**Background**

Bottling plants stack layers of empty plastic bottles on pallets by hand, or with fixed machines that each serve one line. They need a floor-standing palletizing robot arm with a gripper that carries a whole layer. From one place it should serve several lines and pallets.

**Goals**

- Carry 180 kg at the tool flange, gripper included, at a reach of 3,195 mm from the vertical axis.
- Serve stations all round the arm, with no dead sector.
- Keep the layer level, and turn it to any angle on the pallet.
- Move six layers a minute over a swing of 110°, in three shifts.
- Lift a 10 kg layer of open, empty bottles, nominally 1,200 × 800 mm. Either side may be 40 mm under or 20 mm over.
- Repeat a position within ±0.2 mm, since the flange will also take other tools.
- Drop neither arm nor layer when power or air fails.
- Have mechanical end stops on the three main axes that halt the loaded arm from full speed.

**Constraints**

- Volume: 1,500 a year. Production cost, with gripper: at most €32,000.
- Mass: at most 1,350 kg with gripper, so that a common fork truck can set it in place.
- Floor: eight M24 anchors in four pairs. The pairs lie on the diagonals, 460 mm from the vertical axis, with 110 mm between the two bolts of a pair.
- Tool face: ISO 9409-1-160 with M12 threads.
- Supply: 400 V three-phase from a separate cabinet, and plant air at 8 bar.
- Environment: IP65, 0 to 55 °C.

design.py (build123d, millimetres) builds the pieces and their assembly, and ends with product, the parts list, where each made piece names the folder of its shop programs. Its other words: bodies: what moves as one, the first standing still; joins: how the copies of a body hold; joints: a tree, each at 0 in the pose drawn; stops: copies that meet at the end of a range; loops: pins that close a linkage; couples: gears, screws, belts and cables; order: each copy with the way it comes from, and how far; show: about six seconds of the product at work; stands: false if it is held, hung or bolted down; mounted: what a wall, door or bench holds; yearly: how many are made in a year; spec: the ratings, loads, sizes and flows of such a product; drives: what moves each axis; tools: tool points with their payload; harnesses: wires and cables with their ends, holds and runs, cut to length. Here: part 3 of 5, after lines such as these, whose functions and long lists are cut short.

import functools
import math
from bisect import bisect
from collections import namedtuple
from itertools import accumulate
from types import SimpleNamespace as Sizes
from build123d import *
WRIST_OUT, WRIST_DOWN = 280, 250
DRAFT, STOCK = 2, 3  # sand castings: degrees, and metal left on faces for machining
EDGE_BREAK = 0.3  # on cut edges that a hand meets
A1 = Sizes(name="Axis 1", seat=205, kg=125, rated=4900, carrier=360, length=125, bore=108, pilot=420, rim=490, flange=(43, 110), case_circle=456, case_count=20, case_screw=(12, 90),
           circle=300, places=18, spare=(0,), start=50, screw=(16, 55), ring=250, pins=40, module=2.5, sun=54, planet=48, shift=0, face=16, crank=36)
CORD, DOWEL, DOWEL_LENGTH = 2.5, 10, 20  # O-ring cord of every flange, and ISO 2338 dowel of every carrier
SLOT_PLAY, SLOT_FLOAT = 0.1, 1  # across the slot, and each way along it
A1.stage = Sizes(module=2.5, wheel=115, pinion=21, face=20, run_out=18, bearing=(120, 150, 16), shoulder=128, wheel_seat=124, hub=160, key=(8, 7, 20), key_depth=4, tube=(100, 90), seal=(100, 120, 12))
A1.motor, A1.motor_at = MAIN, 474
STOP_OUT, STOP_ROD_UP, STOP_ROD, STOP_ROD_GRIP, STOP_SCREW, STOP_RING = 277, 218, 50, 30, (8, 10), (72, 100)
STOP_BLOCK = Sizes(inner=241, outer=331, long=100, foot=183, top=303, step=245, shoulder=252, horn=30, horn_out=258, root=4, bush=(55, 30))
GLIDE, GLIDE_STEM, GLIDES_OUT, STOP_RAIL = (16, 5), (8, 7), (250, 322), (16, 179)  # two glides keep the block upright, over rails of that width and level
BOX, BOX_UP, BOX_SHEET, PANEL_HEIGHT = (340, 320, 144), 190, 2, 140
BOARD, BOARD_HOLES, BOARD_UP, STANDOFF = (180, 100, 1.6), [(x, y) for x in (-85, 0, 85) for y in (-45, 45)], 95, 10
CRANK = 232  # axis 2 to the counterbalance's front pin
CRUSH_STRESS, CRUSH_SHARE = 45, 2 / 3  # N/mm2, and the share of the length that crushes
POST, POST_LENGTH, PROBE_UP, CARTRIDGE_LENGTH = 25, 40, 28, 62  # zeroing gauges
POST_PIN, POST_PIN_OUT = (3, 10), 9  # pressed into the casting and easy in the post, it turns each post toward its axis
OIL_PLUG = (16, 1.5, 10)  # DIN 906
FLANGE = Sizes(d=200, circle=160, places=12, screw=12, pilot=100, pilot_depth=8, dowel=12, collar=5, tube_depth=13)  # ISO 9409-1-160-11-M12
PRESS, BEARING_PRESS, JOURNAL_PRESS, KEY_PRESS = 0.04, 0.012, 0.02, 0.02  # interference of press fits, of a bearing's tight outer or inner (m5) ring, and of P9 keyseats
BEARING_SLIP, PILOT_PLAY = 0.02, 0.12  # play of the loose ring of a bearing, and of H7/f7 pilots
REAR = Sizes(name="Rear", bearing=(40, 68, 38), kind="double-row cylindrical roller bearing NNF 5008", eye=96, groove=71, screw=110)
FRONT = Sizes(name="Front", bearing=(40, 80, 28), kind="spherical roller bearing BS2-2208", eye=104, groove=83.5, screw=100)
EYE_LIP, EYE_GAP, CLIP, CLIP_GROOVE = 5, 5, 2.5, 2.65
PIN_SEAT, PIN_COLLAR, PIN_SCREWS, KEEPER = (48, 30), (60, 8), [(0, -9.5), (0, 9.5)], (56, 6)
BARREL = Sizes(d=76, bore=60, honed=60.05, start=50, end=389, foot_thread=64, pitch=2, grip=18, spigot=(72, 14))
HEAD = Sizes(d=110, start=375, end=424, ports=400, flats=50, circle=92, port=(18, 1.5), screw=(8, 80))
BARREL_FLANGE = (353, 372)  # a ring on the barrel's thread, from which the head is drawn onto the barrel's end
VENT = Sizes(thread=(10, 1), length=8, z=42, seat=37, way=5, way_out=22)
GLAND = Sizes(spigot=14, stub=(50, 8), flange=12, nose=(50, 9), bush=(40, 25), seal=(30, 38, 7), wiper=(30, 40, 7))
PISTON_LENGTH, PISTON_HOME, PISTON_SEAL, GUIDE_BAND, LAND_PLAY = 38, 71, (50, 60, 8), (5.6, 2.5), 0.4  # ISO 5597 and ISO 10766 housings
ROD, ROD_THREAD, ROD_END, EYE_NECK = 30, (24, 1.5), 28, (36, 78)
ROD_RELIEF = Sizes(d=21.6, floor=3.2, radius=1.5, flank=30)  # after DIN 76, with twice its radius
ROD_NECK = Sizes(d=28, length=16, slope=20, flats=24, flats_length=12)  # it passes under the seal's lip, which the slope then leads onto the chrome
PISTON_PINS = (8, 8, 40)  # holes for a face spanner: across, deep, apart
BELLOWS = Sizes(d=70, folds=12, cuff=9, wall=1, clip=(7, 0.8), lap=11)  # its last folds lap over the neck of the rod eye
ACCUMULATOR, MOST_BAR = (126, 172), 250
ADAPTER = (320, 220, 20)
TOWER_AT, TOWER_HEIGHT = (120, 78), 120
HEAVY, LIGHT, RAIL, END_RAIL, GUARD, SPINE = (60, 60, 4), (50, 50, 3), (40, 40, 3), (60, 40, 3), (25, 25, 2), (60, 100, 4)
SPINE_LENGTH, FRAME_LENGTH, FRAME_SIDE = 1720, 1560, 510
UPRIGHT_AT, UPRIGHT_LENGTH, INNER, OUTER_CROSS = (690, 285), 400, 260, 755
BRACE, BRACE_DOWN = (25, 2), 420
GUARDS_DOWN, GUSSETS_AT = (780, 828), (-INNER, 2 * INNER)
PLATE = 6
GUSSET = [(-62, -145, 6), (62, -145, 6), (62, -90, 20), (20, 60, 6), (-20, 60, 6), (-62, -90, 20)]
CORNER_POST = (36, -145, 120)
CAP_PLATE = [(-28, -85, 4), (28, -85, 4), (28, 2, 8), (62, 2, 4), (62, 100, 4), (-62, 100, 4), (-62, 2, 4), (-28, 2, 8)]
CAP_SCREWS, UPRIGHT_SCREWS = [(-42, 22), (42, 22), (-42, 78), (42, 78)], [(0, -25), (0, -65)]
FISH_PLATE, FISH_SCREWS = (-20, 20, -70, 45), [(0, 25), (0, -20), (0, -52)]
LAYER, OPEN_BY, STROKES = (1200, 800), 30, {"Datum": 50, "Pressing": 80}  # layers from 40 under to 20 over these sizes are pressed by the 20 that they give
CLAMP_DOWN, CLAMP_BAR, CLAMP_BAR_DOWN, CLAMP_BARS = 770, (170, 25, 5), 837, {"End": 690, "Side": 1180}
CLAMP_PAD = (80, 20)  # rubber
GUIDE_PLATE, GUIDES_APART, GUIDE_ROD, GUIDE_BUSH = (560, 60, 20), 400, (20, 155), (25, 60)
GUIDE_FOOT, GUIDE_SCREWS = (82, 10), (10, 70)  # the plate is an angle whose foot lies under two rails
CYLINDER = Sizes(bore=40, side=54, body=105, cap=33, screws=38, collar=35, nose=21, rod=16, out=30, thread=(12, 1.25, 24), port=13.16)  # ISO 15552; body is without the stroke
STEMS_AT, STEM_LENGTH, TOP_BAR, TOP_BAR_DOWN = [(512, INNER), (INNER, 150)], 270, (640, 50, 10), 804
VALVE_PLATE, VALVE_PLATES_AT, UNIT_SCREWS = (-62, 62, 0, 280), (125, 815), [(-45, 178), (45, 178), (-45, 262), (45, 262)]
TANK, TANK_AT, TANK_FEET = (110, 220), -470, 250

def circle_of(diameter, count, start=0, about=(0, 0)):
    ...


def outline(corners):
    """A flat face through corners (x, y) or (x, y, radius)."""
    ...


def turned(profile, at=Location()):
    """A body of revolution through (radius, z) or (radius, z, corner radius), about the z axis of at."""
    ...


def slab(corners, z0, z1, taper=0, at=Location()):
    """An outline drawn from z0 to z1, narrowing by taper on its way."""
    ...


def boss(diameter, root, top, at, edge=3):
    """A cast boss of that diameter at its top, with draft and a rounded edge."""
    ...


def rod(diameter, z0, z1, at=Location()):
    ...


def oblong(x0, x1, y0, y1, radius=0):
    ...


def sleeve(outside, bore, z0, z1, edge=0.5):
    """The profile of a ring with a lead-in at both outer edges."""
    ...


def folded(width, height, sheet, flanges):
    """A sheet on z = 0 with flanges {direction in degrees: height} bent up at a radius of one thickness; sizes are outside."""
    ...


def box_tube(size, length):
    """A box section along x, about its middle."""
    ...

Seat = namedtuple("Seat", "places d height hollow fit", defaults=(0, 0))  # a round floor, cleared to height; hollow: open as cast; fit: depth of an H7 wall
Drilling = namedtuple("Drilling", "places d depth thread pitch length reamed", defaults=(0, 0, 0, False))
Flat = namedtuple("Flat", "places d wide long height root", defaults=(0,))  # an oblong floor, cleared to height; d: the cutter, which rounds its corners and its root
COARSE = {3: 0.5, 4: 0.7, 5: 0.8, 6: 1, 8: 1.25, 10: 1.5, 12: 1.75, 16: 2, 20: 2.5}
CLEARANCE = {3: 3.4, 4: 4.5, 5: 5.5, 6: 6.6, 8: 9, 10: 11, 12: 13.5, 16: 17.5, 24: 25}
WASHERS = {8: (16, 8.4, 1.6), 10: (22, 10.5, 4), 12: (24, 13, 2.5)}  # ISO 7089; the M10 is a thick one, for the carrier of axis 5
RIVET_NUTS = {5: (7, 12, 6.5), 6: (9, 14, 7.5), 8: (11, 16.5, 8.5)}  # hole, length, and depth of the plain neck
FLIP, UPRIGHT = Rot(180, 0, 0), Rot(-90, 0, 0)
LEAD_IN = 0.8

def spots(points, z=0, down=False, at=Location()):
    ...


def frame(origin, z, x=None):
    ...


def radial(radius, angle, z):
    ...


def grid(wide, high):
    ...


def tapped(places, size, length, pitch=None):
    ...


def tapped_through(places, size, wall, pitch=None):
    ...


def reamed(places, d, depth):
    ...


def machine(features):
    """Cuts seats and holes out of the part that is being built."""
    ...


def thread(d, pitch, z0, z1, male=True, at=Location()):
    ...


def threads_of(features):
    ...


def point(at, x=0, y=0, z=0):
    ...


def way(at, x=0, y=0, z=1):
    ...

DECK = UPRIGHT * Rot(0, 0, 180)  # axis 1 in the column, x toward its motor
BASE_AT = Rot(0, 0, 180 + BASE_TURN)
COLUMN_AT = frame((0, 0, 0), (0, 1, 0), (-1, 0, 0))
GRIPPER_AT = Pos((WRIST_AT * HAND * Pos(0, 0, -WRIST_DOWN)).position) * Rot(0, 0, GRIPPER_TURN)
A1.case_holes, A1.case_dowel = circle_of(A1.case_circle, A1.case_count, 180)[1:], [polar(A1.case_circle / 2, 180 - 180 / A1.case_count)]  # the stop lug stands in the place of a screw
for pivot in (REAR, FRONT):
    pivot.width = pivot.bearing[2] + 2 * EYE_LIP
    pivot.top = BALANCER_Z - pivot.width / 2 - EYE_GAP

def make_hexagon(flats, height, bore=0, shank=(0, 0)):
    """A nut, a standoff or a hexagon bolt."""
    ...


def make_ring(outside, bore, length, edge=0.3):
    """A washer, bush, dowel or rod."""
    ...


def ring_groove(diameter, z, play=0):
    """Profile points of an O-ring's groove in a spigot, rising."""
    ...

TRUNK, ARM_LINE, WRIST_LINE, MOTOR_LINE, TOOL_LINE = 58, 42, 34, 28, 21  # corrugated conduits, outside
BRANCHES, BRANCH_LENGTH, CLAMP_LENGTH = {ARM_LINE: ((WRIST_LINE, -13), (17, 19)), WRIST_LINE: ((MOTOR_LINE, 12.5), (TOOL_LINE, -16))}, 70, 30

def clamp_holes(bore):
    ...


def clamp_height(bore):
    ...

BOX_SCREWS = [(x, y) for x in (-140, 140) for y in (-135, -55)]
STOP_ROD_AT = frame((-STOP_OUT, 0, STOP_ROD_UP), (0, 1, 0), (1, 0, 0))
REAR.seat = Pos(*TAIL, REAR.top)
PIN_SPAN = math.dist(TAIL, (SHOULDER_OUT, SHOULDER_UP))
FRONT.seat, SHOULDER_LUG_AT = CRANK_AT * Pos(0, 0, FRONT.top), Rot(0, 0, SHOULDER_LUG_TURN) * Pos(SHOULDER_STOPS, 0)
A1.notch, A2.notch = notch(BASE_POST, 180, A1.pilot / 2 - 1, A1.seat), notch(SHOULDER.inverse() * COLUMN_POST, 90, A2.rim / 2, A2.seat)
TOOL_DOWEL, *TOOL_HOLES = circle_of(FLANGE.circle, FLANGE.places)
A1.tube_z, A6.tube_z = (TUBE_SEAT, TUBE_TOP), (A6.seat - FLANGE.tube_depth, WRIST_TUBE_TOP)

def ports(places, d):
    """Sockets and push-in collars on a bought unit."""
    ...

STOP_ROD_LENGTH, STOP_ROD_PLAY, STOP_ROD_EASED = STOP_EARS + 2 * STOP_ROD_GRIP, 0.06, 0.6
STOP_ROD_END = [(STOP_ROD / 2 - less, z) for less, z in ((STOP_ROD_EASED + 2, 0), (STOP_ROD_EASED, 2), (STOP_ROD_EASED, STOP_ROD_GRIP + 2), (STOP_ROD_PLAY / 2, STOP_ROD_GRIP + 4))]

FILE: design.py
STOP_ROD_ENDS = STOP_ROD_END, [(r, STOP_ROD_LENGTH - z) for r, z in STOP_ROD_END]
# The block is drawn in its middle place on the base
GLIDE_SEATS, NIPPLE_SEAT = spots([(-out, 0) for out in GLIDES_OUT], STOP_RAIL[1] + 1 + STOP_ROD_EASED + GLIDE[1], True), Pos(-STOP_OUT, 0, STOP_BLOCK.top - 2)
STOP_BLOCK_FEATURES = [
    Seat([STOP_ROD_AT * Pos(0, 0, -STOP_BLOCK.long / 2 - 1)], STOP_BLOCK.bush[0], STOP_BLOCK.long + 2, 0, STOP_BLOCK.long + 1),
    Flat(spots([(-(STOP_BLOCK.inner + STOP_BLOCK.outer) / 2, side * (STOP_BLOCK.horn / 2 + 22)) for side in (-1, 1)], STOP_BLOCK.shoulder), 20, STOP_BLOCK.outer - STOP_BLOCK.inner + 22, 44,
         STOP_BLOCK.top - STOP_BLOCK.shoulder, STOP_BLOCK.root),
    Seat(GLIDE_SEATS, GLIDE[0] + 4, STOCK), reamed(GLIDE_SEATS, GLIDE_STEM[0], GLIDE_STEM[1] + 1),
    Seat([NIPPLE_SEAT], 14, STOCK), tapped([NIPPLE_SEAT], 6, 8)._replace(depth=STOP_BLOCK.top - STOP_ROD_UP - STOP_BLOCK.bush[0] / 2)]


def make_stop_rod():
    with BuildPart() as bar:
        add(turned([(0, 0), *STOP_ROD_ENDS[0], *STOP_ROD_ENDS[1][::-1], (0, STOP_ROD_LENGTH)]))
    return bar.part


def stop_block_casting(stock=0):
    """Parted in the middle of its horn; the horn's faces and the shoulders carry stock, and so may the ends."""
    b, side = STOP_BLOCK, Plane.XZ.location
    body = [(-b.outer, b.foot, 3), (-b.inner, b.foot, 3), (-b.inner, b.step, 3), (-b.horn_out, b.step, 3), (-b.horn_out, b.top, 3), (-b.outer, b.top, 3)]
    with BuildPart() as block:
        for way_out in (-1, 1):
            add(slab(body, 0, way_out * (b.long / 2 + stock), 1.2, side))
        for way_out in (-1, 1):
            add(slab(oblong(-b.outer - 5, -b.inner, b.shoulder + STOCK, b.top + 5), way_out * (b.horn / 2 + STOCK), way_out * b.long, -1.2, side), mode=Mode.SUBTRACT)
    return block.part


def make_trailing_stop():
    with BuildPart() as block:
        add(stop_block_casting())
        machine(STOP_BLOCK_FEATURES)
    return block.part


def make_glide():
    with BuildPart() as glide:
        add([turned(sleeve(GLIDE[0], 0, 0, GLIDE[1])), rod(GLIDE_STEM[0] + 2 * PRESS, -GLIDE_STEM[1], 0)])
    return glide.part


def make_grease_nipple():
    with BuildPart() as nipple:
        add([make_hexagon(7, 3, shank=(6, 5.5)), turned([(0, 3), (2.4, 3), (2.4, 6), (3.25, 7.5), (2, 10), (0, 10)])])
    return nipple.part


POST_PROFILE = [((DOWEL + PRESS) / 2 - LEAD_IN, -15), ((DOWEL + PRESS) / 2, LEAD_IN - 15), ((DOWEL + PRESS) / 2, 0), (POST / 2, 0), (POST / 2, POST_LENGTH - 1), (POST / 2 - 1, POST_LENGTH)]
POST_HOLES = [tapped_through([radial(POST / 2, 0, PROBE_UP)], 10, POST), reamed([Pos(POST_PIN_OUT, 0) * FLIP], POST_PIN[0] + SLOT_PLAY, POST_PIN[1] / 2 + 1)]


def make_gauge_post():
    with BuildPart() as post:
        add(turned([(0, POST_PROFILE[0][1]), *POST_PROFILE, (0, POST_LENGTH)]))
        machine(POST_HOLES)
    return post.part


def make_gauge_cartridge():
    with BuildPart() as cartridge:
        add(turned([(0, 0), (2, 2), (2, 4), (5, 4), (5, CARTRIDGE_LENGTH), (8, CARTRIDGE_LENGTH), (8, CARTRIDGE_LENGTH + 10, 2), (0, CARTRIDGE_LENGTH + 10)]))
    return cartridge.part


# ---------------------------------------------------------------- Counterbalance
def threaded_end(shoulder, side, d, pitch, length):
    """A threaded end with its relief, from the shoulder outward."""
    r, root = d / 2, d / 2 - 0.8 * pitch
    return [(radius, shoulder + side * z) for radius, z in ((root, 0), (root, 2 * pitch), (r, 2 * pitch), (r, length - 0.8 * pitch), (root, length))]


def rod_end(shoulder, side):
    """An end of the piston rod, from the shoulder outward; its relief is rounded, for the pull pulses between 23 and 53 kN."""
    r, root, relief = ROD_THREAD[0] / 2, ROD_RELIEF.d / 2, ROD_RELIEF
    start = relief.floor + (r - root) / math.tan(math.radians(relief.flank))
    return [(radius, shoulder + side * z, *corner) for radius, z, *corner in ((root, 0, relief.radius), (root, relief.floor, relief.radius), (r, start), (r, ROD_END - r + root), (root, ROD_END))]


def threaded_bore(mouth, d, pitch, length):
    """An inside thread along +z, and the plain bore in which the tool runs out."""
    return [(d / 2, mouth), (d / 2, mouth + length), ((d - pitch) / 2, mouth + length), ((d - pitch) / 2, mouth + length + 1.75 * pitch)]


FOOT_END = BARREL.start + BARREL.grip
REAR.shank = [(REAR.eye / 2, 12), (BARREL.d / 2, 34), (BARREL.d / 2, BARREL.start), *threaded_end(BARREL.start, 1, BARREL.foot_thread, BARREL.pitch, BARREL.grip)]
FRONT.shank = [(FRONT.eye / 2, 14), (FRONT.eye / 2 - 8, 32), (EYE_NECK[0] / 2, 58), (EYE_NECK[0] / 2, EYE_NECK[1] - 1), (EYE_NECK[0] / 2 - 1, EYE_NECK[1])]
FOOT_SHOULDER = 3  # left between the flats and the face on which the barrel seats
REAR.flats, FRONT.flats = 2 * (BARREL.start - FOOT_SHOULDER), FRONT.eye + 14
VENT_SEAT = radial(VENT.seat, 180, VENT.z)
VENT_HOLES = [Seat([VENT_SEAT], 15, 2), tapped([VENT_SEAT], VENT.thread[0], VENT.length + 2, VENT.thread[1])._replace(depth=VENT.seat - VENT.way_out + 3),
              Drilling([Pos(-VENT.way_out, 0, FOOT_END)], VENT.way, FOOT_END - VENT.z)]
ROD_SOCKET = tapped([Location()], ROD_THREAD[0], ROD_END + 2, ROD_THREAD[1])._replace(depth=ROD_END + 5)  # blind, so that no oil creeps along it
PISTON_THREAD, EYE_THREAD = (ROD_SOCKET._replace(places=[Pos(0, 0, z)]) for z in (PISTON_LENGTH, EYE_NECK[1]))
BARREL_SPIGOT, BARREL_RING = BARREL.spigot[0] - 0.06, BARREL.end - 6
BARREL_THREAD = (BARREL.end - BARREL.spigot[1] - 2, BARREL_FLANGE[0] - 4)
BARREL_OUTSIDE = [(BARREL.d / 2 - 0.5, BARREL.start), (BARREL.d / 2, BARREL.start + 0.5), (BARREL.d / 2, BARREL_THREAD[0]), (BARREL_SPIGOT / 2, BARREL.end - BARREL.spigot[1]),
                  (BARREL_SPIGOT / 2, BARREL.end - 1), (BARREL_SPIGOT / 2 - 1, BARREL.end)]
BARREL_FOOT = [*threaded_bore(BARREL.start, BARREL.foot_thread, BARREL.pitch, BARREL.grip + 1), (BARREL.honed / 2, FOOT_END + 3 * BARREL.pitch)]
BARREL_MOUTH = [(BARREL.bore / 2 + 1.5, BARREL.end), (BARREL.honed / 2, BARREL.end - 4)]  # leads the piston seal in
ROD_LENGTH = round(PIN_SPAN - CRANK) - EYE_NECK[1] - PISTON_HOME - PISTON_LENGTH
ROD_SLOPE = (ROD - ROD_NECK.d) / 2 / math.tan(math.radians(ROD_NECK.slope))
ROD_NOSE = [(ROD / 2, ROD_LENGTH - ROD_NECK.length - ROD_SLOPE), (ROD_NECK.d / 2, ROD_LENGTH - ROD_NECK.length), (ROD_NECK.d / 2, ROD_LENGTH)]
ROD_FLATS = Flat([radial(ROD_NECK.flats / 2, angle, ROD_LENGTH - ROD_NECK.length + 1 + ROD_NECK.flats_length / 2) for angle in (0, 180)], 10, ROD_NECK.flats_length, ROD, (ROD - ROD_NECK.flats) / 2, 1)
ROD_ENDS = [rod_end(0, -1), rod_end(ROD_LENGTH, 1)]
HEAD_OUTSIDE = sleeve(HEAD.d, 0, HEAD.start, HEAD.end, 1)[1:-1]
HEAD_BORE = [(BARREL.spigot[0] / 2 + 1, HEAD.start), (BARREL.spigot[0] / 2, HEAD.start + 3), (BARREL.spigot[0] / 2, BARREL.end), (BARREL.bore / 2, BARREL.end),
             (BARREL.bore / 2, HEAD.end - 2), (BARREL.bore / 2 + LEAD_IN, HEAD.end)]
HEAD_PORTS = [radial(HEAD.flats, angle, HEAD.ports) for angle in (0, 90)]
GAUGE_PORT = radial(HEAD.flats, 180, HEAD.ports)
GLAND_SCREWS = circle_of(HEAD.circle, 8, 22.5)
HEAD_FEATURES = [Seat([*HEAD_PORTS, GAUGE_PORT], 44, HEAD.d / 2 - HEAD.flats + 1), Drilling(spots(GLAND_SCREWS, HEAD.end), CLEARANCE[HEAD.screw[0]], HEAD.end - HEAD.start),
                 tapped_through(HEAD_PORTS, HEAD.port[0], 21, HEAD.port[1]), tapped_through([GAUGE_PORT], 12, 21, 1.5)]
BARREL_FLANGE_HOLES = [tapped_through(spots(GLAND_SCREWS, BARREL_FLANGE[1]), HEAD.screw[0], BARREL_FLANGE[1] - BARREL_FLANGE[0])]
GLAND_FOOT, GLAND_TOP = -GLAND.spigot - GLAND.stub[1], GLAND.flange + GLAND.nose[1]
GLAND_RING, ROD_SEAL_AT, WIPER_AT = -7, GLAND_FOOT + GLAND.bush[1] + GLAND.seal[2], GLAND_TOP - GLAND.wiper[2]
GLAND_OUTSIDE = [(GLAND.stub[0] / 2, GLAND_FOOT), (GLAND.stub[0] / 2, -GLAND.spigot), (BARREL.bore / 2 - 1, -GLAND.spigot), (BARREL.bore / 2 - 0.03, 1 - GLAND.spigot), (BARREL.bore / 2 - 0.03, 0),
                 (HEAD.d / 2 - 2, 0), (HEAD.d / 2 - 2, GLAND.flange), (GLAND.nose[0] / 2, GLAND.flange), (GLAND.nose[0] / 2, GLAND_TOP)]
# From the oil outward: the bronze bush, the seal, a land that the rod doesn't touch, and the wiper
GLAND_INNER = [(GLAND.bush[0] / 2 + 0.5, GLAND_FOOT), (GLAND.bush[0] / 2, GLAND_FOOT + 0.5), (GLAND.bush[0] / 2, GLAND_FOOT + GLAND.bush[1]), (GLAND.seal[1] / 2, GLAND_FOOT + GLAND.bush[1]),
               (GLAND.seal[1] / 2, ROD_SEAL_AT), ((ROD + LAND_PLAY) / 2, ROD_SEAL_AT)]

GLAND_OUTER = [(GLAND.wiper[1] / 2 + 0.5, GLAND_TOP), (GLAND.wiper[1] / 2, GLAND_TOP - 0.5), (GLAND.wiper[1] / 2, WIPER_AT), ((ROD + LAND_PLAY) / 2, WIPER_AT)]
GLAND_HOLES = [Drilling(spots(GLAND_SCREWS, GLAND.flange), CLEARANCE[HEAD.screw[0]], GLAND.flange + 1)]
PISTON_OUTSIDE = sleeve(BARREL.bore - LAND_PLAY, 0, 0, PISTON_LENGTH)
BAND_ROOT = BARREL.bore - 2 * GUIDE_BAND[1]
PISTON_GROOVES = [(d / 2, (middle - wide / 2, middle + wide / 2)) for d, wide, middle in
                  ((BAND_ROOT, GUIDE_BAND[0], 6), (PISTON_SEAL[0], PISTON_SEAL[2], PISTON_LENGTH / 2), (BAND_ROOT, GUIDE_BAND[0], PISTON_LENGTH - 6))]
PISTON_HOLES = [Drilling(spots(circle_of(PISTON_PINS[2], 2), down=True), *PISTON_PINS[:2])]
GLAND_NOSE = HEAD.end + GLAND_TOP


def pin_profile(pivot, stock=0):
    seat, journal, step = (PIN_SEAT[0] + PRESS) / 2, (pivot.bearing[0] - BEARING_SLIP) / 2, EYE_GAP + EYE_LIP
    top = step + pivot.bearing[2] + 0.1
    return [(seat - 1, -PIN_SEAT[1]), (seat + stock, 1 + stock - PIN_SEAT[1]), (seat + stock, 0), (PIN_COLLAR[0] / 2, 0), (PIN_COLLAR[0] / 2, PIN_COLLAR[1]), (PIN_SEAT[0] / 2, PIN_COLLAR[1]),
            (PIN_SEAT[0] / 2, step), (journal + stock, step), (journal + stock, top - 1 - stock), (journal - 1, top)]


def pin_holes(top, length):
    return [Drilling(spots(PIN_SCREWS, top), CLEARANCE[10], length + 1)]


def make_pivot_pin(pivot):
    profile = pin_profile(pivot)
    top = profile[-1][1]
    with BuildPart() as pin:
        add(turned([(0, -PIN_SEAT[1]), *profile, (0, top)]))
        machine(pin_holes(top, top + PIN_SEAT[1]))
    return pin.part


def make_keeper():
    with BuildPart() as keeper:
        add(rod(KEEPER[0], 0, KEEPER[1]))
        machine(pin_holes(KEEPER[1], KEEPER[1]))
    return keeper.part


def make_circlip(pivot):
    with BuildPart() as clip:
        with BuildSketch():
            Circle(pivot.groove / 2)
            Circle(pivot.groove / 2 - 6, mode=Mode.SUBTRACT)
            with Locations((pivot.groove / 2, 0)):
                Rectangle(20, 14, mode=Mode.SUBTRACT)
        extrude(amount=CLIP)
    return clip.part


def eye_side(pivot, side=1):
    return frame((0, side * pivot.width / 2, 0), (0, side, 0), (0, 0, 1))


def eye_seats(pivot):
    """The opening in the shoulder, both flats, and the bearing's bore."""
    outer, inner, depth, bore = eye_side(pivot), eye_side(pivot, -1), pivot.width - EYE_LIP, pivot.bearing[1]
    cap = (pivot.eye - pivot.width) / 2 + 1
    return [Seat([inner * Pos(0, 0, -EYE_LIP - 1)], bore - 5, cap + EYE_LIP), Seat([inner], pivot.flats, cap, bore - 5), Seat([outer], pivot.flats, cap),
            Seat([outer * Pos(0, 0, -depth)], bore - BEARING_PRESS, depth + 1, 0, depth)]


def clip_groove(pivot):
    return Seat([eye_side(pivot) * Pos(0, 0, -EYE_LIP)], pivot.groove, CLIP_GROOVE, pivot.bearing[1])


def eye_blank(pivot):
    r = pivot.eye / 2
    with BuildPart() as eye:
        with BuildSketch(Plane.XZ):
            with BuildLine():
                CenterArc((0, 0), r, -90, 90)
                Polyline((r, 0), *pivot.shank, (0, pivot.shank[-1][1]), (0, -r))
            make_face()
        revolve(axis=Axis.Z)
    return eye.part


def rod_socket(hole):
    """Cuts the flat-bottomed thread for an end of the piston rod."""
    r, core = hole.thread / 2, hole.d / 2
    add(turned([(0, 0), (r + 0.3, 0), (r, -0.3), (r, -hole.length), (core, -hole.length), (core, -hole.depth), (0, -hole.depth)], hole.places[0]), mode=Mode.SUBTRACT)


def make_eye(pivot):
    """The cylinder's foot at the rear, the rod's eye at the front."""
    with BuildPart() as eye:
        add(eye_blank(pivot))
        machine([*eye_seats(pivot), clip_groove(pivot)])
        if pivot is REAR:
            machine(VENT_HOLES)
        else:
            rod_socket(EYE_THREAD)
    return eye.part


def make_cylinder_barrel():
    with BuildPart() as barrel:
        add(turned([*BARREL_OUTSIDE[:4], *ring_groove(BARREL_SPIGOT, BARREL_RING), *BARREL_OUTSIDE[4:], *BARREL_MOUTH, *BARREL_FOOT[::-1]]))
    return barrel.part


def make_barrel_flange():
    with BuildPart() as flange:
        add(turned(sleeve(HEAD.d, BARREL.d, *BARREL_FLANGE, 1)))
        machine(BARREL_FLANGE_HOLES)
    return flange.part


def make_vent_valve():
    with BuildPart() as valve:
        add([make_hexagon(12, 6, shank=(VENT.thread[0], VENT.length)), turned([(0, 6), (4, 6), (4, 8), (5.5, 8), (5.5, 13, 2), (0, 13)])])
        add([rod(3, -VENT.length, 7.5), rod(1.5, -5, 5, radial(0, 0, 7))], mode=Mode.SUBTRACT)  # its ball and spring are left out
    return valve.part


def make_cylinder_head():
    with BuildPart() as head:
        add(turned([*HEAD_OUTSIDE, *HEAD_BORE[::-1]]))
        machine(HEAD_FEATURES)
    return head.part


def make_gland():
    with BuildPart() as gland:
        add(turned([*GLAND_OUTSIDE[:4], *ring_groove(BARREL.bore - 0.06, GLAND_RING), *GLAND_OUTSIDE[4:], *GLAND_OUTER, *GLAND_INNER[::-1]]))
        machine(GLAND_HOLES)
    return gland.part


def make_piston():
    with BuildPart() as piston:
        add(turned(PISTON_OUTSIDE))
        add([turned(oblong(root, BARREL.bore, *span)) for root, span in PISTON_GROOVES], mode=Mode.SUBTRACT)
        rod_socket(PISTON_THREAD)
        machine(PISTON_HOLES)
    return piston.part


def make_guide_band():
    with BuildPart() as band:
        add(turned(oblong(BAND_ROOT / 2, BARREL.bore / 2, 0.1, GUIDE_BAND[0] - 0.1)))
        add(slab(oblong(0, BARREL.bore, -1, 1), 0, GUIDE_BAND[0]), mode=Mode.SUBTRACT)
    return band.part


def make_piston_rod():
    with BuildPart() as piston_rod:
        add(turned([(0, -ROD_END), *ROD_ENDS[0][::-1], (ROD / 2, 0), *ROD_NOSE, *ROD_ENDS[1], (0, ROD_LENGTH + ROD_END)]))
        machine([ROD_FLATS])
    return piston_rod.part


def make_gaiter(length):
    """Bellows from the gland's nose at z = 0 to the neck of the rod eye, with a cuff on each."""
    b, nose, neck = BELLOWS, GLAND.nose[0] / 2, EYE_NECK[0] / 2
    pitch = (length - 3 * b.wall) / (2 * b.folds)
    folds = [(b.d / 2 - 4 if k % 2 else neck + 0.5, b.wall + k * pitch) for k in range(1, 2 * b.folds)]
    inside = [(nose, -b.cuff), (nose, b.wall), *folds, (neck, length - 2 * b.wall), (neck, length + b.cuff)]
    outside = [(nose + b.wall, -b.cuff), (nose + b.wall, b.wall / 2), *((r + 4, z) for r, z in folds), (neck + b.wall, length - 1.5 * b.wall), (neck + b.wall, length + b.cuff)]
    with BuildPart() as gaiter:
        add(turned([*outside, *inside[::-1]]))
    return gaiter.part


def make_cuff_clip(seat):
    (wide, thick), bore = BELLOWS.clip, seat + 2 * BELLOWS.wall - 0.3
    with BuildPart() as clip:
        add(turned(oblong(bore / 2, bore / 2 + thick, 0, wide)))
        add(slab(oblong(bore / 2, bore / 2 + 4, -4, 4, 1), 0, wide))
    return clip.part


def make_accumulator():
    d, high = ACCUMULATOR
    with BuildPart() as vessel:
        add(turned([(4, -12), (HEAD.port[0] / 2, -12), (HEAD.port[0] / 2, 0), (16, 0), (16, 16), (d / 2, 22, 46), (d / 2, high - 12, 52), (9, high - 12), (9, high, 2), (0, high),
                    (0, high - 17), (d / 2 - 7, high - 17, 50), (d / 2 - 7, 30, 50), (4, 21)]))
        add(make_hexagon(36, 12, 8))
    return vessel.part


def make_pressure_gauge():
    with BuildPart() as gauge:
        add(make_hexagon(17, 14, shank=(12, 12)))
        add(turned([(0, -13), (20, -13, 3), (20, 13), (18, 13), (18, 11), (0, 11)], radial(0, 90, 31)))
    return gauge.part


# ---------------------------------------------------------------- Connector box
BOX_FLANGES = dict.fromkeys((0, 90, 180, 270), BOX[2])
# A frame is seal-welded on the rim, with a bar behind the seam of lid and panel. Their screws draw them down on spacers, which leave the gasket squeezed by a third
BOX_FRAME = Sizes(thick=6, out=16, inside=6, bar=40, screw=(4, 12), edge=7)
GASKET, SPACER, SEAM = 3, (7, 4.3, 2), 2
SEALING_WASHERS = {3: (7.5, 3.6, 1), 4: (9, 4.6, 1), 5: (10, 5.7, 1), 6: (11, 6.7, 1), 8: (14, 8.7, 1)}  # under every screw that pierces the box
FRAME_X, FRAME_Y, SEAM_AT = BOX[0] / 2 + BOX_FRAME.out, BOX[1] / 2 + BOX_FRAME.out, PANEL_HEIGHT - BOX[1] / 2
GASKET_SEAT = Pos(0, 0, BOX[2] + BOX_FRAME.thick)
COVERS_SEAT, LID, PANEL = GASKET_SEAT * Pos(0, 0, SPACER[2] + BOX_SHEET) * Rot(0, 180, 0), 1, -1
BOARD_POSTS, EARTH_STUDS, COVER_STUDS = [(x, y + BOARD_UP) for x, y in BOARD_HOLES], [(-135, 40), (135, 40), (-135, 125)], {LID: (-25, 116), PANEL: (-25, -54)}
MOTOR_SOCKET, MOTOR_SOCKET_SCREWS, MOTOR_SOCKET_AT = (112, 36), grid(130, 32), Pos(85, -110)  # size 24 B heavy-duty housing
# Each line has a connector of its own family and size, so that no cable fits another's socket: place, piece, kind, nose and mouth
ROUND_SOCKETS = {"data": Sizes(at=(-115, -65), name="Signal socket", kind="M23 panel socket, 12 poles, 60 V 8 A", nose=(23, 17)),
                 "probe": Sizes(at=(-115, -115), name="Probe socket", kind="M12 panel socket, 5 poles, A-coded, 60 V 4 A, with cap", nose=(15, 11)),
                 "tool": Sizes(at=(70, -58), name="Tool socket", kind="M16 panel socket IEC 61076-2-106, 5 poles, 60 V 6 A", nose=(16, 13.6)),
                 "air": Sizes(at=(120, -58), name="Air bulkhead", kind="push-in bulkhead fitting 6 mm", nose=(20, 6))}
SOCKET_THREAD = 20
# A split transit closes the box against the base, grips every line and earths every screen all round
TRANSIT, TRANSIT_FLANGE, TRANSIT_SCREWS, TRANSIT_BORE = (84, 60, 24), (120, 84, 8), grid(104, 60), 36
TRANSIT_AT = Pos(45, -90, BOX_SHEET)


def cover_outline(side):
    seam = SEAM_AT + side * SEAM / 2
    return [(-FRAME_X, seam), (FRAME_X, seam), (FRAME_X, side * FRAME_Y, BOX_FRAME.edge), (-FRAME_X, side * FRAME_Y, BOX_FRAME.edge)]


def cover_screws(side):
    out, rows = FRAME_X - BOX_FRAME.edge, (SEAM_AT + side * BOX_FRAME.bar / 4, side * (FRAME_Y - BOX_FRAME.edge))
    return [*((k * out / 2, y) for y in rows for k in range(-2, 3)), *((x, sum(rows) / 2) for x in (-out, out))]


def window(at, wide, high):
    x, y, _ = point(at)
    return oblong(x - wide / 2, x + wide / 2, y - high / 2, y + high / 2, 3)


BOX_WINDOW, TRANSIT_NUTS = window(TRANSIT_AT, TRANSIT[0] + 1, TRANSIT[1] + 1), spots(TRANSIT_SCREWS, at=TRANSIT_AT)
BOX_HOLES = [Drilling(spots(BOX_SCREWS, BOX_SHEET), CLEARANCE[8], BOX_SHEET), Drilling(spots(BOARD_POSTS, BOX_SHEET), CLEARANCE[3], BOX_SHEET), Drilling(spots(EARTH_STUDS, BOX_SHEET), CLEARANCE[6], BOX_SHEET)]
BOX_HOLES += [Drilling(TRANSIT_NUTS, RIVET_NUTS[5][0], BOX_SHEET)]
FRAME_OUTLINE, FRAME_SCREWS = oblong(-FRAME_X, FRAME_X, -FRAME_Y, FRAME_Y, BOX_FRAME.edge), cover_screws(LID) + cover_screws(PANEL)
FRAME_WINDOWS = [oblong(BOX_FRAME.inside - BOX[0] / 2, BOX[0] / 2 - BOX_FRAME.inside, SEAM_AT + side * BOX_FRAME.bar / 2, side * (BOX[1] / 2 - BOX_FRAME.inside), 6) for side in (LID, PANEL)]
FRAME_TAPS = [tapped_through(spots(FRAME_SCREWS, BOX_FRAME.thick), BOX_FRAME.screw[0], BOX_FRAME.thick)]


def make_connector_box():
    with BuildPart() as box:
        add(folded(*BOX[:2], BOX_SHEET, BOX_FLANGES))
        add(slab(BOX_WINDOW, 0, BOX_SHEET), mode=Mode.SUBTRACT)
        machine(BOX_HOLES)
    return box.part


def frame_sketch():
    with BuildSketch() as sketch:
        add(outline(FRAME_OUTLINE))
        add([outline(corners) for corners in FRAME_WINDOWS], mode=Mode.SUBTRACT)
    return sketch.sketch


def make_box_frame():
    with BuildPart() as rim:
        extrude(frame_sketch(), BOX_FRAME.thick)
        chamfer([edge for face in rim.faces().filter_by(Plane.XY) for edge in face.outer_wire().edges()], EDGE_BREAK)
        machine(FRAME_TAPS)
    return rim.part


def make_box_gasket():
    """Drawn at its free thickness."""
    with BuildPart() as gasket:
        extrude(frame_sketch(), GASKET)
        machine([Drilling(spots(FRAME_SCREWS, GASKET), SPACER[0], GASKET)])
    return gasket.part


def make_box_cover(side):
    """The lid above the seam, or the connector panel under it."""
    with BuildPart() as cover:
        add(slab(cover_outline(side), 0, BOX_SHEET))
        chamfer(cover.edges().filter_by(Plane.XY), EDGE_BREAK)
        machine([Drilling(spots(cover_screws(side), BOX_SHEET), CLEARANCE[BOX_FRAME.screw[0]], BOX_SHEET), Drilling(spots([COVER_STUDS[side]], BOX_SHEET), CLEARANCE[6], BOX_SHEET)])
        if side == PANEL:
            add(slab(window(MOTOR_SOCKET_AT, *MOTOR_SOCKET), 0, BOX_SHEET), mode=Mode.SUBTRACT)
            machine([Drilling(spots([socket.at for socket in ROUND_SOCKETS.values()], BOX_SHEET), SOCKET_THREAD + 0.5, BOX_SHEET),
                     Drilling(spots(MOTOR_SOCKET_SCREWS, BOX_SHEET, at=MOTOR_SOCKET_AT), CLEARANCE[4], BOX_SHEET)])
    return cover.part


def make_corner_seal():
    side = 2 * BOX_SHEET
    with BuildPart() as bead:
        add(slab([(0, 0, 3), (-side, 0), (-side, -side), (0, -side)], side, BOX[2]))
        add(slab(oblong(-side, -1, -side, -1), 0, side))
    return bead.part


def make_cable_transit():
    """Its halves are one piece, and the holes of its inserts, one for each line, are one"""
    (wide, high, deep), (across, tall, thick) = TRANSIT, TRANSIT_FLANGE
    with BuildPart() as transit:
        add([slab(oblong(-across / 2, across / 2, -tall / 2, tall / 2, 6), 0, thick), slab(window(Location(), wide, high), -deep, 0)])
        machine([Drilling(spots(TRANSIT_SCREWS, thick), CLEARANCE[5], thick), Drilling([Pos(0, 0, thick)], TRANSIT_BORE, thick + deep)])
    return transit.part


def make_motor_socket():
    half, side = MOTOR_SOCKET[0] / 2, MOTOR_SOCKET[1] / 2
    with BuildPart() as socket:
        add(slab(oblong(-half - 14, half + 14, -side - 4, side + 4, 4), 0, 4))
        add(slab(oblong(-half - 3, half + 3, -side - 3, side + 3, 5), 4, 29))
        add(slab(oblong(-half, half, -side, side, 3), 14, 29), mode=Mode.SUBTRACT)
        add(slab(oblong(1 - half, half - 1, 1 - side, side - 1, 3), -12, 0))
        machine([Drilling(spots(MOTOR_SOCKET_SCREWS, 4), CLEARANCE[4], 4)])
    return socket.part


def make_round_socket(nose, bore):
    with BuildPart() as socket:
        add(make_hexagon(24, 5, shank=(SOCKET_THREAD, 14)))
        add(turned(sleeve(nose, 0, 5, 22, LEAD_IN)))
        add(rod(bore, 10, 22), mode=Mode.SUBTRACT)
    return socket.part


def make_resolver_board():
    with BuildPart() as board:
        with BuildSketch():
            Rectangle(*BOARD[:2])
            with Locations(*BOARD_HOLES):
                Circle(1.6, mode=Mode.SUBTRACT)
        extrude(amount=BOARD[2])
    return board.part


# ---------------------------------------------------------------- Gripper: two welded frames, screwed together at the uprights
BRIDGE_TOP = -ADAPTER[2] - TOWER_HEIGHT
SPINE_TOP = BRIDGE_TOP - HEAVY[1]
SPINE_FOOT = SPINE_TOP - SPINE[1]
RAIL_TOP = SPINE_FOOT - UPRIGHT_LENGTH
RAIL_FOOT = RAIL_TOP - RAIL[1]
MID_LENGTH, UPPER_SIDE = UPRIGHT_LENGTH - LIGHT[1], FRAME_SIDE - (LIGHT[0] - RAIL[0]) / 2
STRINGER_FROM, STRINGER_TO = INNER + RAIL[0] / 2, UPRIGHT_AT[0] - END_RAIL[0] / 2
STRINGER_AT = (STRINGER_FROM + STRINGER_TO) / 2
GUIDES_AT = [{kind: side / 2 + OPEN_BY + CLAMP_PAD[1] - CYLINDER.out - stroke for kind, stroke in STROKES.items()} for side in LAYER]
GUIDE_HOLES = [[at + z for at in faces.values() for z in GUIDE_SCREWS] for faces in GUIDES_AT]
GUSSET_SCREWS = [(0, -20), (-35, -GUARDS_DOWN[0] - RAIL_TOP), (35, -GUARDS_DOWN[0] - RAIL_TOP), (0, -GUARDS_DOWN[1] - RAIL_TOP)]
CORNER_SCREWS, CORNERS_AT = [(0, -20), *((0, -down - RAIL_TOP) for down in GUARDS_DOWN)], [side * (FRAME_LENGTH - CORNER_POST[0]) / 2 for side in (-1, 1)]


def flank(size, x=0, z=0):
    """The outer side of a tube along x, seen from outside."""
    return frame((x, -size[0] / 2, z), (0, -1, 0), (1, 0, 0))


def rivet_holes(places, screw, size):
    return Drilling(places, RIVET_NUTS[screw][0], size[2])


def flank_holes(size, points, screw):
    return rivet_holes(spots(points, at=flank(size)), screw, size)


def rail_holes(size, stations, screw):
    return Drilling(spots([(x, 0) for x in stations], size[1] / 2), CLEARANCE[screw], size[1] + 1)


def hanger_holes(size, down):
    """Where gussets and corner posts are screwed to the rail that lies so far under the frame's top."""
    return [flank_holes(size, [(at + x, 0) for stations, screws in ((GUSSETS_AT, GUSSET_SCREWS), (CORNERS_AT, CORNER_SCREWS)) for at in stations for x, y in screws if y == -down], 5)]


# Section, length and holes of each tube
TUBES = {
    "Tower post": (LIGHT, TOWER_HEIGHT, []),
    "Bridge": (HEAVY, 2 * UPRIGHT_AT[1] + SPINE[0], []),
    "Spine": (SPINE, SPINE_LENGTH, [flank_holes(SPINE, [(at + x, y - SPINE[1] / 2) for at in (-UPRIGHT_AT[0], UPRIGHT_AT[0]) for x, y in CAP_SCREWS]
                                               + [(at + x, 0) for at in VALVE_PLATES_AT for x in (-30, 30)], 8)]),
    "Side beam": (LIGHT, FRAME_LENGTH, [rivet_holes(spots([(TANK_AT + side * TANK_FEET / 2, 0) for side in (-1, 1)], LIGHT[1] / 2), 6, LIGHT)]),
    "Cross beam": (LIGHT, 2 * UPPER_SIDE - LIGHT[0], []),
    "Upright": (HEAVY, UPRIGHT_LENGTH, [flank_holes(HEAVY, [(UPRIGHT_LENGTH / 2 + y, 0) for _, y in UPRIGHT_SCREWS], 8)]),
    "Middle upright": (LIGHT, MID_LENGTH, [flank_holes(LIGHT, [(MID_LENGTH / 2 + y, 0) for _, y in FISH_SCREWS[1:]], 6)]),
    "Long rail": (RAIL, FRAME_LENGTH, hanger_holes(RAIL, RAIL[1] / 2)),
    "End rail": (END_RAIL, 2 * FRAME_SIDE - RAIL[0], []),
    "Cross rail": (RAIL, 2 * FRAME_SIDE - RAIL[0], [rail_holes(RAIL, [side * at for side in (-1, 1) for at in GUIDE_HOLES[1]], 8), rail_holes(RAIL, (-STEMS_AT[1][1], STEMS_AT[1][1]), 12)]),
    "Stringer": (RAIL, STRINGER_TO - STRINGER_FROM, [rail_holes(RAIL, [at - STRINGER_AT for at in GUIDE_HOLES[0]], 8), rail_holes(RAIL, [STEMS_AT[0][0] - STRINGER_AT], 12)]),
    "Upper guard": (GUARD, FRAME_LENGTH, hanger_holes(GUARD, GUARDS_DOWN[0] + RAIL_TOP)),
    "Lower guard": (GUARD, FRAME_LENGTH, hanger_holes(GUARD, GUARDS_DOWN[1] + RAIL_TOP)),
}
OPEN_ENDED = ("Bridge", "Spine", "Side beam", "Long rail", "Upper guard", "Lower guard")  # deburred inside and out at the saw
HOSE_LINE = 18
TUBE_CLAMPS = {"Bridge": [(TOOL_LINE, frame((0, 0, -HEAVY[1] / 2), (0, 0, -1), (0, 1, 0)))], "Upright": [(HOSE_LINE, frame((-30, HEAVY[0] / 2, 0), (0, 1, 0), (1, 0, 0)))],
               "Spine": [(TOOL_LINE, frame((-330, 0, SPINE[1] / 2), (0, 0, 1), (0, 1, 0))), *((HOSE_LINE, frame((x, SPINE[0] / 2, 0), (0, 1, 0), (1, 0, 0))) for x in (415, -165))]}
for name, seats in TUBE_CLAMPS.items():
    TUBES[name][2].extend(rivet_holes(spots(clamp_holes(bore), at=at), 6, TUBES[name][0]) for bore, at in seats)
TUBES["Side beam"][2].append(flank_holes(LIGHT, [(-INNER, 0)], 6))


def make_frame_tube(name):
    size, length, holes = TUBES[name]
    with BuildPart() as tube:
        add(box_tube(size, length))
        if name in OPEN_ENDED:
            chamfer(tube.edges().filter_by(Axis.X, reverse=True), EDGE_BREAK)
        machine(holes)
    return tube.part


def make_rivet_nut(size):
    hole, length, neck = RIVET_NUTS[size]  # without the collar that setting folds, and without the sunk heads of those in the gripper
    with BuildPart() as nut:
        add(turned(sleeve(hole, size, -length, 0, 0.2)))
        if size == 4:
            add(rod(hole + 3, -NUT_HEAD, 0))
        add(rod(size + 0.6, -neck, 0), mode=Mode.SUBTRACT)
    return nut.part


BRACE_LENGTH = 2 * UPRIGHT_AT[1] - HEAVY[0]


def make_brace():
    with BuildPart() as brace:
        with BuildSketch(Plane.YZ):
            Circle(BRACE[0] / 2)
            Circle(BRACE[0] / 2 - BRACE[1], mode=Mode.SUBTRACT)
        extrude(amount=BRACE_LENGTH / 2, both=True)
    return brace.part


# Outline and holes of each flat plate
PLATES = {
    "Cap plate": (CAP_PLATE, [Drilling(spots(CAP_SCREWS + UPRIGHT_SCREWS, PLATE), CLEARANCE[8], PLATE)]),
    "Fish plate": (oblong(*FISH_PLATE, 4), [Drilling(spots(FISH_SCREWS, PLATE), CLEARANCE[6], PLATE)]),
    "Gusset": (GUSSET, [Drilling(spots(GUSSET_SCREWS, PLATE), PLATE, PLATE)]),
    "Corner post": (oblong(-CORNER_POST[0] / 2, CORNER_POST[0] / 2, *CORNER_POST[1:], 4), [Drilling(spots(CORNER_SCREWS, PLATE), PLATE, PLATE)]),
    "Saddle": (oblong(0, sum(GUIDE_SCREWS), -RAIL[0] / 2, RAIL[0] / 2, 4), [Drilling(spots([(x, 0) for x in GUIDE_SCREWS], PLATE), CLEARANCE[8], PLATE)]),  # it spans a rail from wall to wall
    "Valve plate": (oblong(*VALVE_PLATE, 4), [Drilling(spots([(x, SPINE[1] / 2) for x in (-30, 30)], PLATE), CLEARANCE[8], PLATE), Drilling(spots(UNIT_SCREWS, PLATE), CLEARANCE[6], PLATE)]),
}


def make_flat_plate(name):
    corners, holes = PLATES[name]
    with BuildPart() as plate:
        extrude(outline(corners), PLATE)
        machine(holes)
    return plate.part


ADAPTER_RING = 6
ADAPTER_FEATURES = [Seat([Pos(0, 0, -ADAPTER[2] - 1)], 80, ADAPTER[2] + 2), Seat([Pos(0, 0, -ADAPTER_RING)], FLANGE.pilot, ADAPTER_RING + 1, 80, ADAPTER_RING),
                    Drilling(spots(TOOL_HOLES), CLEARANCE[12], ADAPTER[2] + 1), reamed(spots([TOOL_DOWEL]), FLANGE.dowel, 12)]


def make_adapter_plate():
    with BuildPart() as plate:
        Box(*ADAPTER, align=(Align.CENTER, Align.CENTER, Align.MAX))
        chamfer(plate.edges().filter_by(Plane.XY), EDGE_BREAK)
        machine(ADAPTER_FEATURES)
    return plate.part


GUIDES = [(side * GUIDES_APART / 2, 0) for side in (-1, 1)]
CYLINDER_SCREWS = grid(CYLINDER.screws, CYLINDER.screws)
GUIDE_TOP = GUIDE_PLATE[1] / 2
GUIDE_SECTION = [(-GUIDE_TOP, 0), (GUIDE_TOP, 0), (GUIDE_TOP, GUIDE_FOOT[0]), (GUIDE_TOP - GUIDE_FOOT[1], GUIDE_FOOT[0]), (GUIDE_TOP - GUIDE_FOOT[1], GUIDE_PLATE[2]), (-GUIDE_TOP, GUIDE_PLATE[2])]
GUIDE_FEATURES = [Seat([Pos(0, GUIDE_TOP - GUIDE_FOOT[1] / 2, GUIDE_PLATE[2])], 64, GUIDE_FOOT[0] - GUIDE_PLATE[2] + 1),  # room for the key at the cylinder's upper screws
                  Seat([Pos(0, 0, GUIDE_PLATE[2] + 1) * FLIP], CYLINDER.collar + 0.1, GUIDE_PLATE[2] + 2), Seat(spots(GUIDES, GUIDE_PLATE[2] + 1, True), GUIDE_BUSH[0], GUIDE_PLATE[2] + 2, 0, GUIDE_PLATE[2] + 1),
                  Drilling(spots(CYLINDER_SCREWS, 0, True), CLEARANCE[6], GUIDE_PLATE[2] + 1),
                  tapped([frame((side * INNER, GUIDE_TOP, z), (0, 1, 0)) for side in (-1, 1) for z in GUIDE_SCREWS], 8, 16)]


def make_guide_plate():
    with BuildPart() as plate:
        extrude(Plane.YZ * outline(GUIDE_SECTION), GUIDE_PLATE[0] / 2, both=True)
        machine(GUIDE_FEATURES)
    return plate.part


CLAMP_BAR_DROP = CLAMP_BAR_DOWN - CLAMP_DOWN
CLAMP_BAR_HOLES = [Drilling(spots([(x, CLAMP_BAR_DROP) for x, _ in GUIDES], CLAMP_BAR[2]), CLEARANCE[8], CLAMP_BAR[2] + 1), Drilling(spots([(0, CLAMP_BAR_DROP)], CLAMP_BAR[2]), 12.5, CLAMP_BAR[2] + 1)]


def make_clamp_bar(kind):
    wide, high, wall = CLAMP_BAR
    with BuildPart() as bar:
        with BuildSketch(Plane.YZ):
            Rectangle(wide, high, align=(Align.CENTER, Align.MIN))
            with Locations((0, wall)):
                Rectangle(wide - 2 * wall, high, align=(Align.CENTER, Align.MIN), mode=Mode.SUBTRACT)
        extrude(amount=CLAMP_BARS[kind] / 2, both=True)
        chamfer(bar.edges().filter_by(Axis.X, reverse=True), EDGE_BREAK)
        machine(CLAMP_BAR_HOLES)
    return bar.part


def make_clamp_pad(kind):
    with BuildPart() as pad:
        Box(CLAMP_BARS[kind], *CLAMP_PAD, align=(Align.CENTER, Align.MIN, Align.MAX))
    return pad.part


GUIDE_ROD_HOLES = [tapped([Pos(0, 0, GUIDE_ROD[1])], 8, 18)]


def make_guide_rod():
    with BuildPart() as guide:
        add(turned(sleeve(GUIDE_ROD[0], 0, 0, GUIDE_ROD[1], 1)))
        machine(GUIDE_ROD_HOLES)
    return guide.part


TOP_BAR_HOLES = [tapped_through(spots([(side * y, 0) for _, y in STEMS_AT for side in (-1, 1)], TOP_BAR[2] / 2), 12, TOP_BAR[2])]


def make_top_bar():
    with BuildPart() as bar:
        Box(*TOP_BAR)
        machine(TOP_BAR_HOLES)
    return bar.part


FITTING, SENSOR = 18, (7, 6)


def cylinder_ports(stroke):
    return [frame((0, CYLINDER.side / 2, z), (0, 1, 0)) for z in (-CYLINDER.cap / 2, CYLINDER.cap / 2 - CYLINDER.body - stroke)]


def sensor_seat(stroke):
    return frame((14, CYLINDER.side / 2 - 1.5, -(CYLINDER.body + stroke) / 2), (0, 1, 0), (0, 0, 1))  # on the barrel's flat face


def sensor_length(stroke):
    return stroke + 14


def make_air_cylinder(stroke):
    c, back = CYLINDER, CYLINDER.cap - CYLINDER.body - stroke
    with BuildPart() as body:
        for z in (0, back):
            add(slab(oblong(-c.side / 2, c.side / 2, -c.side / 2, c.side / 2, 5), z - c.cap, z))
        add(slab(oblong(1.5 - c.side / 2, c.side / 2 - 1.5, 1.5 - c.side / 2, c.side / 2 - 1.5, 7), back, -c.cap))
        add(rod(c.collar, 0, c.nose))
        add([rod(c.bore, back, -c.cap), rod(c.rod + 0.2, -c.cap, c.nose)], mode=Mode.SUBTRACT)
        inlets = cylinder_ports(stroke)
        machine([Drilling(spots(CYLINDER_SCREWS), 6, 16), Drilling([sensor_seat(stroke)], 3, 4.5), Seat([port * Pos(0, 0, -10) for port in inlets], c.port, 11), Drilling(inlets, 4, 16)])
        add([rod(4, z - c.cap / 2, z, Pos(0, c.side / 2 - 14)) for z in (-c.cap / 2, back)], mode=Mode.SUBTRACT)
    return body.part


def make_air_cylinder_rod(stroke):
    c, back = CYLINDER, CYLINDER.cap - CYLINDER.body - stroke
    front = -c.cap - stroke
    with BuildPart() as piston:
        add(turned([(0, back), (c.bore / 2 - 0.1, back), (c.bore / 2 - 0.1, front), (c.rod / 2, front), (c.rod / 2, c.out), (c.thread[0] / 2, c.out), (c.thread[0] / 2, c.out + c.thread[2]), (0, c.out + c.thread[2])]))
    return piston.part


def make_push_in_fitting():
    with BuildPart() as fitting:
        add(make_hexagon(17, 7, shank=(CYLINDER.port, 8)))
        add(rod(12, 7, FITTING))
        add(rod(4, -8, FITTING), mode=Mode.SUBTRACT)
    return fitting.part


def make_position_sensor(stroke):
    with BuildPart() as sensor:
        Box(sensor_length(stroke), *SENSOR, align=(Align.CENTER, Align.CENTER, Align.MIN))
        Hole(CLEARANCE[3] / 2)
    return sensor.part


UNIT = (-56, 56, 166, 274)  # valve terminal and sensor box, on the back of their plates
UNIT_DEPTH = 70
VALVE_PORTS = [spots([(x, 200), (x, 240)], -UNIT_DEPTH, True) for x in (36, 12, -36, -12)]
FEED_PORTS = [frame((side * UNIT[1], y, -18), (side, 0, 0)) for side, y in ((-1, 212), (1, 212), (-1, 180))]  # bus in, bus out, air
SENSOR_PORTS = spots([(-25, 190), (-25, 250), (25, 190), (25, 250), (0, 220)], -36, True)
TANK_PORTS = [frame((TANK[1] / 2, y, TANK[0] / 2 + 8), (1, 0, 0)) for y in (14, -14)]
REGULATOR_PORTS = [frame((6, side * 25, 44), (0, side, 0)) for side in (-1, 1)]


def make_valve_terminal():
    with BuildPart() as terminal:
        add(slab(oblong(*UNIT, 4), -36, 0))
        add([slab(oblong(x - 11, x + 11, UNIT[2] + 6, UNIT[3] - 6, 2), -UNIT_DEPTH, -36) for x in (-36, -12, 12, 36)])
        add(ports([*FEED_PORTS, *sum(VALVE_PORTS, [])], 12))
        machine([Drilling(spots(UNIT_SCREWS), 6, 14)])
    return terminal.part


def make_sensor_box():
    with BuildPart() as box:
        add(slab(oblong(*UNIT, 8), -36, 0))
        add(ports(SENSOR_PORTS[:-1], 8) + ports(SENSOR_PORTS[-1:], 12))
        machine([Drilling(spots(UNIT_SCREWS), 6, 14)])
    return box.part


def make_air_tank():
    d, length = TANK
    with BuildPart() as tank:
        add(turned([(0, -length / 2), (d / 2, -length / 2, 30), (d / 2, length / 2, 30), (0, length / 2)], radial(0, 0, d / 2 + 8)))
        add(slab(oblong(-TANK_FEET / 2 - 12, TANK_FEET / 2 + 12, -22, 22, 4), 0, 4))
        add(ports(TANK_PORTS, 15))
        for x in (-length / 4, length / 4):
            add([rod(d + 4, x - 8, x + 8, radial(0, 0, d / 2 + 8)), slab(oblong(x - 8, x + 8, -20, 20), 4, 16)])
        add(turned([(0, 2 - length / 2), (d / 2 - 2, 2 - length / 2, 28), (d / 2 - 2, length / 2 - 2, 28), (0, length / 2 - 2)], radial(0, 0, d / 2 + 8)), mode=Mode.SUBTRACT)
        machine([Drilling(spots([(side * TANK_FEET / 2, 0) for side in (-1, 1)], 4), CLEARANCE[6], 4)])
    return tank.part


REGULATOR, REGULATOR_AT, REGULATOR_SCREWS = (50, 110), -260, [(-38, 0), (38, 0)]
TUBES["Bridge"][2].append(rivet_holes(spots([(REGULATOR_AT + x, y) for x, y in REGULATOR_SCREWS], HEAVY[1] / 2), 6, HEAVY))


def make_regulator():
    side, high = REGULATOR
    with BuildPart() as regulator:
        add([slab(oblong(-48, 48, -side / 2, side / 2, 4), 0, 4), slab(oblong(-side / 2 + 12, side / 2, -side / 2, side / 2, 4), 4, high - 35)])
        add([boss(32, high - 35, high, Pos(6, 0)), *ports(REGULATOR_PORTS, 15)])
        add(turned([(0, 13), (27, 13, 3), (27, 30), (24, 30), (24, 28), (0, 28)], radial(0, 180, 44)))
        machine([Drilling(spots(REGULATOR_SCREWS, 4), CLEARANCE[6], 4)])
    return regulator.part


CENTRING_RING = (FLANGE.pilot - 0.04, 80, ADAPTER_RING + FLANGE.pilot_depth - 0.2, LEAD_IN)


def make_centring_ring():
    return make_ring(*CENTRING_RING)


def make_stem():
    with BuildPart() as stem:
        add(turned(sleeve(12, 0, -STEM_LENGTH, 0)))
    return stem.part


# ---------------------------------------------------------------- Parts list, places and order of assembly
PIECES, PLACES, BODIES, JOINS, JOINTS, COUPLES, STOPS = {}, {}, {"base": []}, [], [], [], []
ORANGE, DARK, BLACK, BARE = "#e2711d paint", "#3c3e42 paint", "black paint", "aluminium"
IRON, CAST_ALUMINIUM, GEAR_STEEL, ALLOY, PROFILE = "ductile iron", "aluminium A356", "case-hardening steel 16MnCr5", "aluminium 6061-T6", "aluminium 6063-T6"
TEMPERED, PALE = "alloy steel 42CrMo4", "#e8e0c8 plastic"


def made(name, material, finish, features=(), threads=()):
    PIECES[name] = {"folder": name.lower().replace(" ", "_"), "material": material, "finish": finish, "threads": [*threads_of(features), *threads]}
    return name


def bought(name, what, material=None, finish=None, grams=None, threads=None):
    PIECES[name] = {key: value for key, value in dict(bought=what, material=material, finish=finish, grams=grams, threads=threads).items() if value}
    return name


def fit(name, body, *places):
    """Places copies of a piece on a body, and gives their names."""
    first = len(PLACES.setdefault(name, [])) + 1
    PLACES[name] += places
    names = [f"{name}-{first + k}" for k in range(len(places))]
    BODIES.setdefault(body, []).extend(names)
    return names


def step(steps, names, at=None, travel=60, then=None):
    """The copies come in along the z axis of at; then is a further move on the way out."""
    steps.append({"put": names, **({"path": [[travel * v for v in way(at)], then]} if then else {"from": way(at), "travel": travel} if at is not None else {})})
    return names[0]

def put(steps, name, body, place, travel=60, on=None, join="press"):
    """One copy, from along its own z axis; from the other side if travel is negative; as the first of a group if it is 0."""
    copy = step(steps, fit(name, body, place), None if travel == 0 else place * FLIP if travel < 0 else place, abs(travel))
    JOINS.extend([copy, other, join] for other in ([on] if isinstance(on, str) else on or []))
    return copy


def group(steps, name, inner, at=None, travel=60):
    steps.append({"group": name, "steps": inner})
    step(steps, [f"@{name}"], at, travel)


def screws(steps, size, length, body, places, then=None):
    return step(steps, fit(bought(f"Screw M{size}x{length}", f"ISO4762 M{size}x{length}"), body, *places), places[0], length + 5, then)


def o_ring(bore):
    return bought(f"O-ring {bore}", f"O-ring {bore} x {CORD}, NBR {90 if bore < BARREL.d else 70}", "rubber NBR", "black rubber")


def lip_seal(shaft, bore, width):
    return bought(f"Lip seal {shaft}", f"rotary shaft seal {shaft} x {bore} x {width}, FKM", "rubber FKM", "black rubber")


def dowel(d, length):
    return bought(f"Dowel {d}x{length}", f"ISO2338 {d}x{length}")


def washered(steps, size, length, body, seats, travel, then=None):
    """Screws whose heads would sink into aluminium bear on hardened washers."""
    outside, _, thick = WASHERS[size]
    name = bought(f"Washer M{size}", f"hardened washer M{size}, {outside} x {thick}, 300 HV", "steel", "blackened steel")
    step(steps, fit(name, body, *seats), seats[0], travel, then)
    screws(steps, size, length, body, [seat * Pos(0, 0, thick) for seat in seats])


def sealed(steps, size, length, seats):
    """Screws through the skin of the connector box, each with a sealing washer captive under its head; gives the first screw."""
    washers = fit(bought(f"Sealing washer M{size}", f"self-centring bonded washer M{size}, steel ring with a sealing lip", "steel", "zinc steel"), "base", *seats)
    heads = fit(bought(f"Screw M{size}x{length}", f"ISO4762 M{size}x{length}"), "base", *(seat * Pos(0, 0, SEALING_WASHERS[size][2]) for seat in seats))
    step(steps, washers, seats[0], length + 5)
    return step(steps, heads, seats[0], length + 5)


def crash_element(name, d, bore, length, fittings, threads=None):
    area, stroke = math.pi / 4 * (d * d - bore * bore), math.floor(CRUSH_SHARE * length)
    force = CRUSH_STRESS * area / 1000
    what = f"one-stop crash element {d} x {length}, aluminium honeycomb in a polyurethane jacket, with {fittings}: a level {force:.0f} kN over {stroke} mm, {force * stroke / 1000:.1f} kJ"
    return bought(name, what, "aluminium honeycomb in TPU", PALE, round(area * length / 900), threads)


def parallel_key(name, shaft):
    return bought(name, "parallel key DIN6885 A {} x {} x {}".format(*shaft.key), "steel C45", "bright steel")


def rivet_nut(size):
    _, length, neck = RIVET_NUTS[size]
    return bought(f"Rivet nut M{size}", f"thin-head blind rivet nut M{size}", "steel", "zinc steel", threads=[thread(size, COARSE[size], -neck, -length, False)])


def hinge(name, on, moves, at, span=None):
    JOINTS.append({"name": name, "type": "hinge", "on": on, "moves": moves, "at": point(at), "axis": way(at), **({"range": span} if span else {})})


def slide(name, on, moves, at, span, low, high):
    JOINTS.append({"name": name, "type": "slide", "on": on, "moves": moves, "at": point(at), "axis": way(at), "range": span})
    STOPS.extend({"joint": name, "at": end, "between": pair} for end, pair in zip(span, (low, high)))


def oil_plugs(steps, body, at, places):
    size, pitch, length = OIL_PLUG
    name = bought("Oil plug", f"magnetic screw plug DIN906 M{size}x{pitch}", "steel", "zinc steel", threads=[thread(size, pitch, 0, -length)])
    step(steps, fit(name, body, *(at * place for place in places)), at * places[0], 20)


def gauge(steps, body, casting, place, reach):
    """A zeroing cartridge on its post; its probe ends so far toward the axis."""
    inner = []
    put(steps, dowel(*POST_PIN), body, place * Pos(POST_PIN_OUT, 0, -POST_PIN[1] / 2), 20, casting)
    post = put(inner, made("Gauge post", "stainless steel 303", "stainless steel", POST_HOLES), body, place, 0, casting)
    name = bought("Gauge cartridge", "zeroing gauge cartridge M10 with cap", "steel", "blackened steel", 45, [thread(10, COARSE[10], 4, CARTRIDGE_LENGTH)])
    put(inner, name, body, place * radial(-reach, 0, PROBE_UP), reach + POST)
    group(steps, f"zeroing gauge {post[-1]}", inner, place, 60)


def clamps(steps, body, at, seats, reach=12, forks=False):
    """Screws harness clamps or Y-pieces on, and gives each socket as a hold; their two halves, closed after the harness is laid, are one piece"""
    holds = []
    for bore, seat in seats:
        high, outlets = clamp_height(bore), BRANCHES[bore] if forks else ()
        name, what = f"Harness clamp {bore}", f"hinged conduit clamp {bore} mm"
        if forks:
            name, what = f"Harness branch {bore}", f"hinged conduit Y-clamp with foot, {bore} to {outlets[0][0]} and {outlets[1][0]} mm"
        copy = put(steps, bought(name, what, "PA6", "black plastic"), body, at * seat, 20)
        screws(steps, 6, high + reach, body, spots(clamp_holes(bore), high, at=at * seat))
        holds += [{"by": copy, "at": point(at * seat, x, y, high / 2), "along": way(at * seat, 1, 0, 0)} for x, y in [(0, 0), *((BRANCH_LENGTH, y) for _, y in outlets)]]
    return holds


FLANGE_AT = GRIPPER_AT * Pos(0, 0, WRIST_DOWN)
A1.at, A1.case_at, A1.bodies, A1.speed = BASE_AT, COLUMN_AT * DECK, ("base", "column"), 90
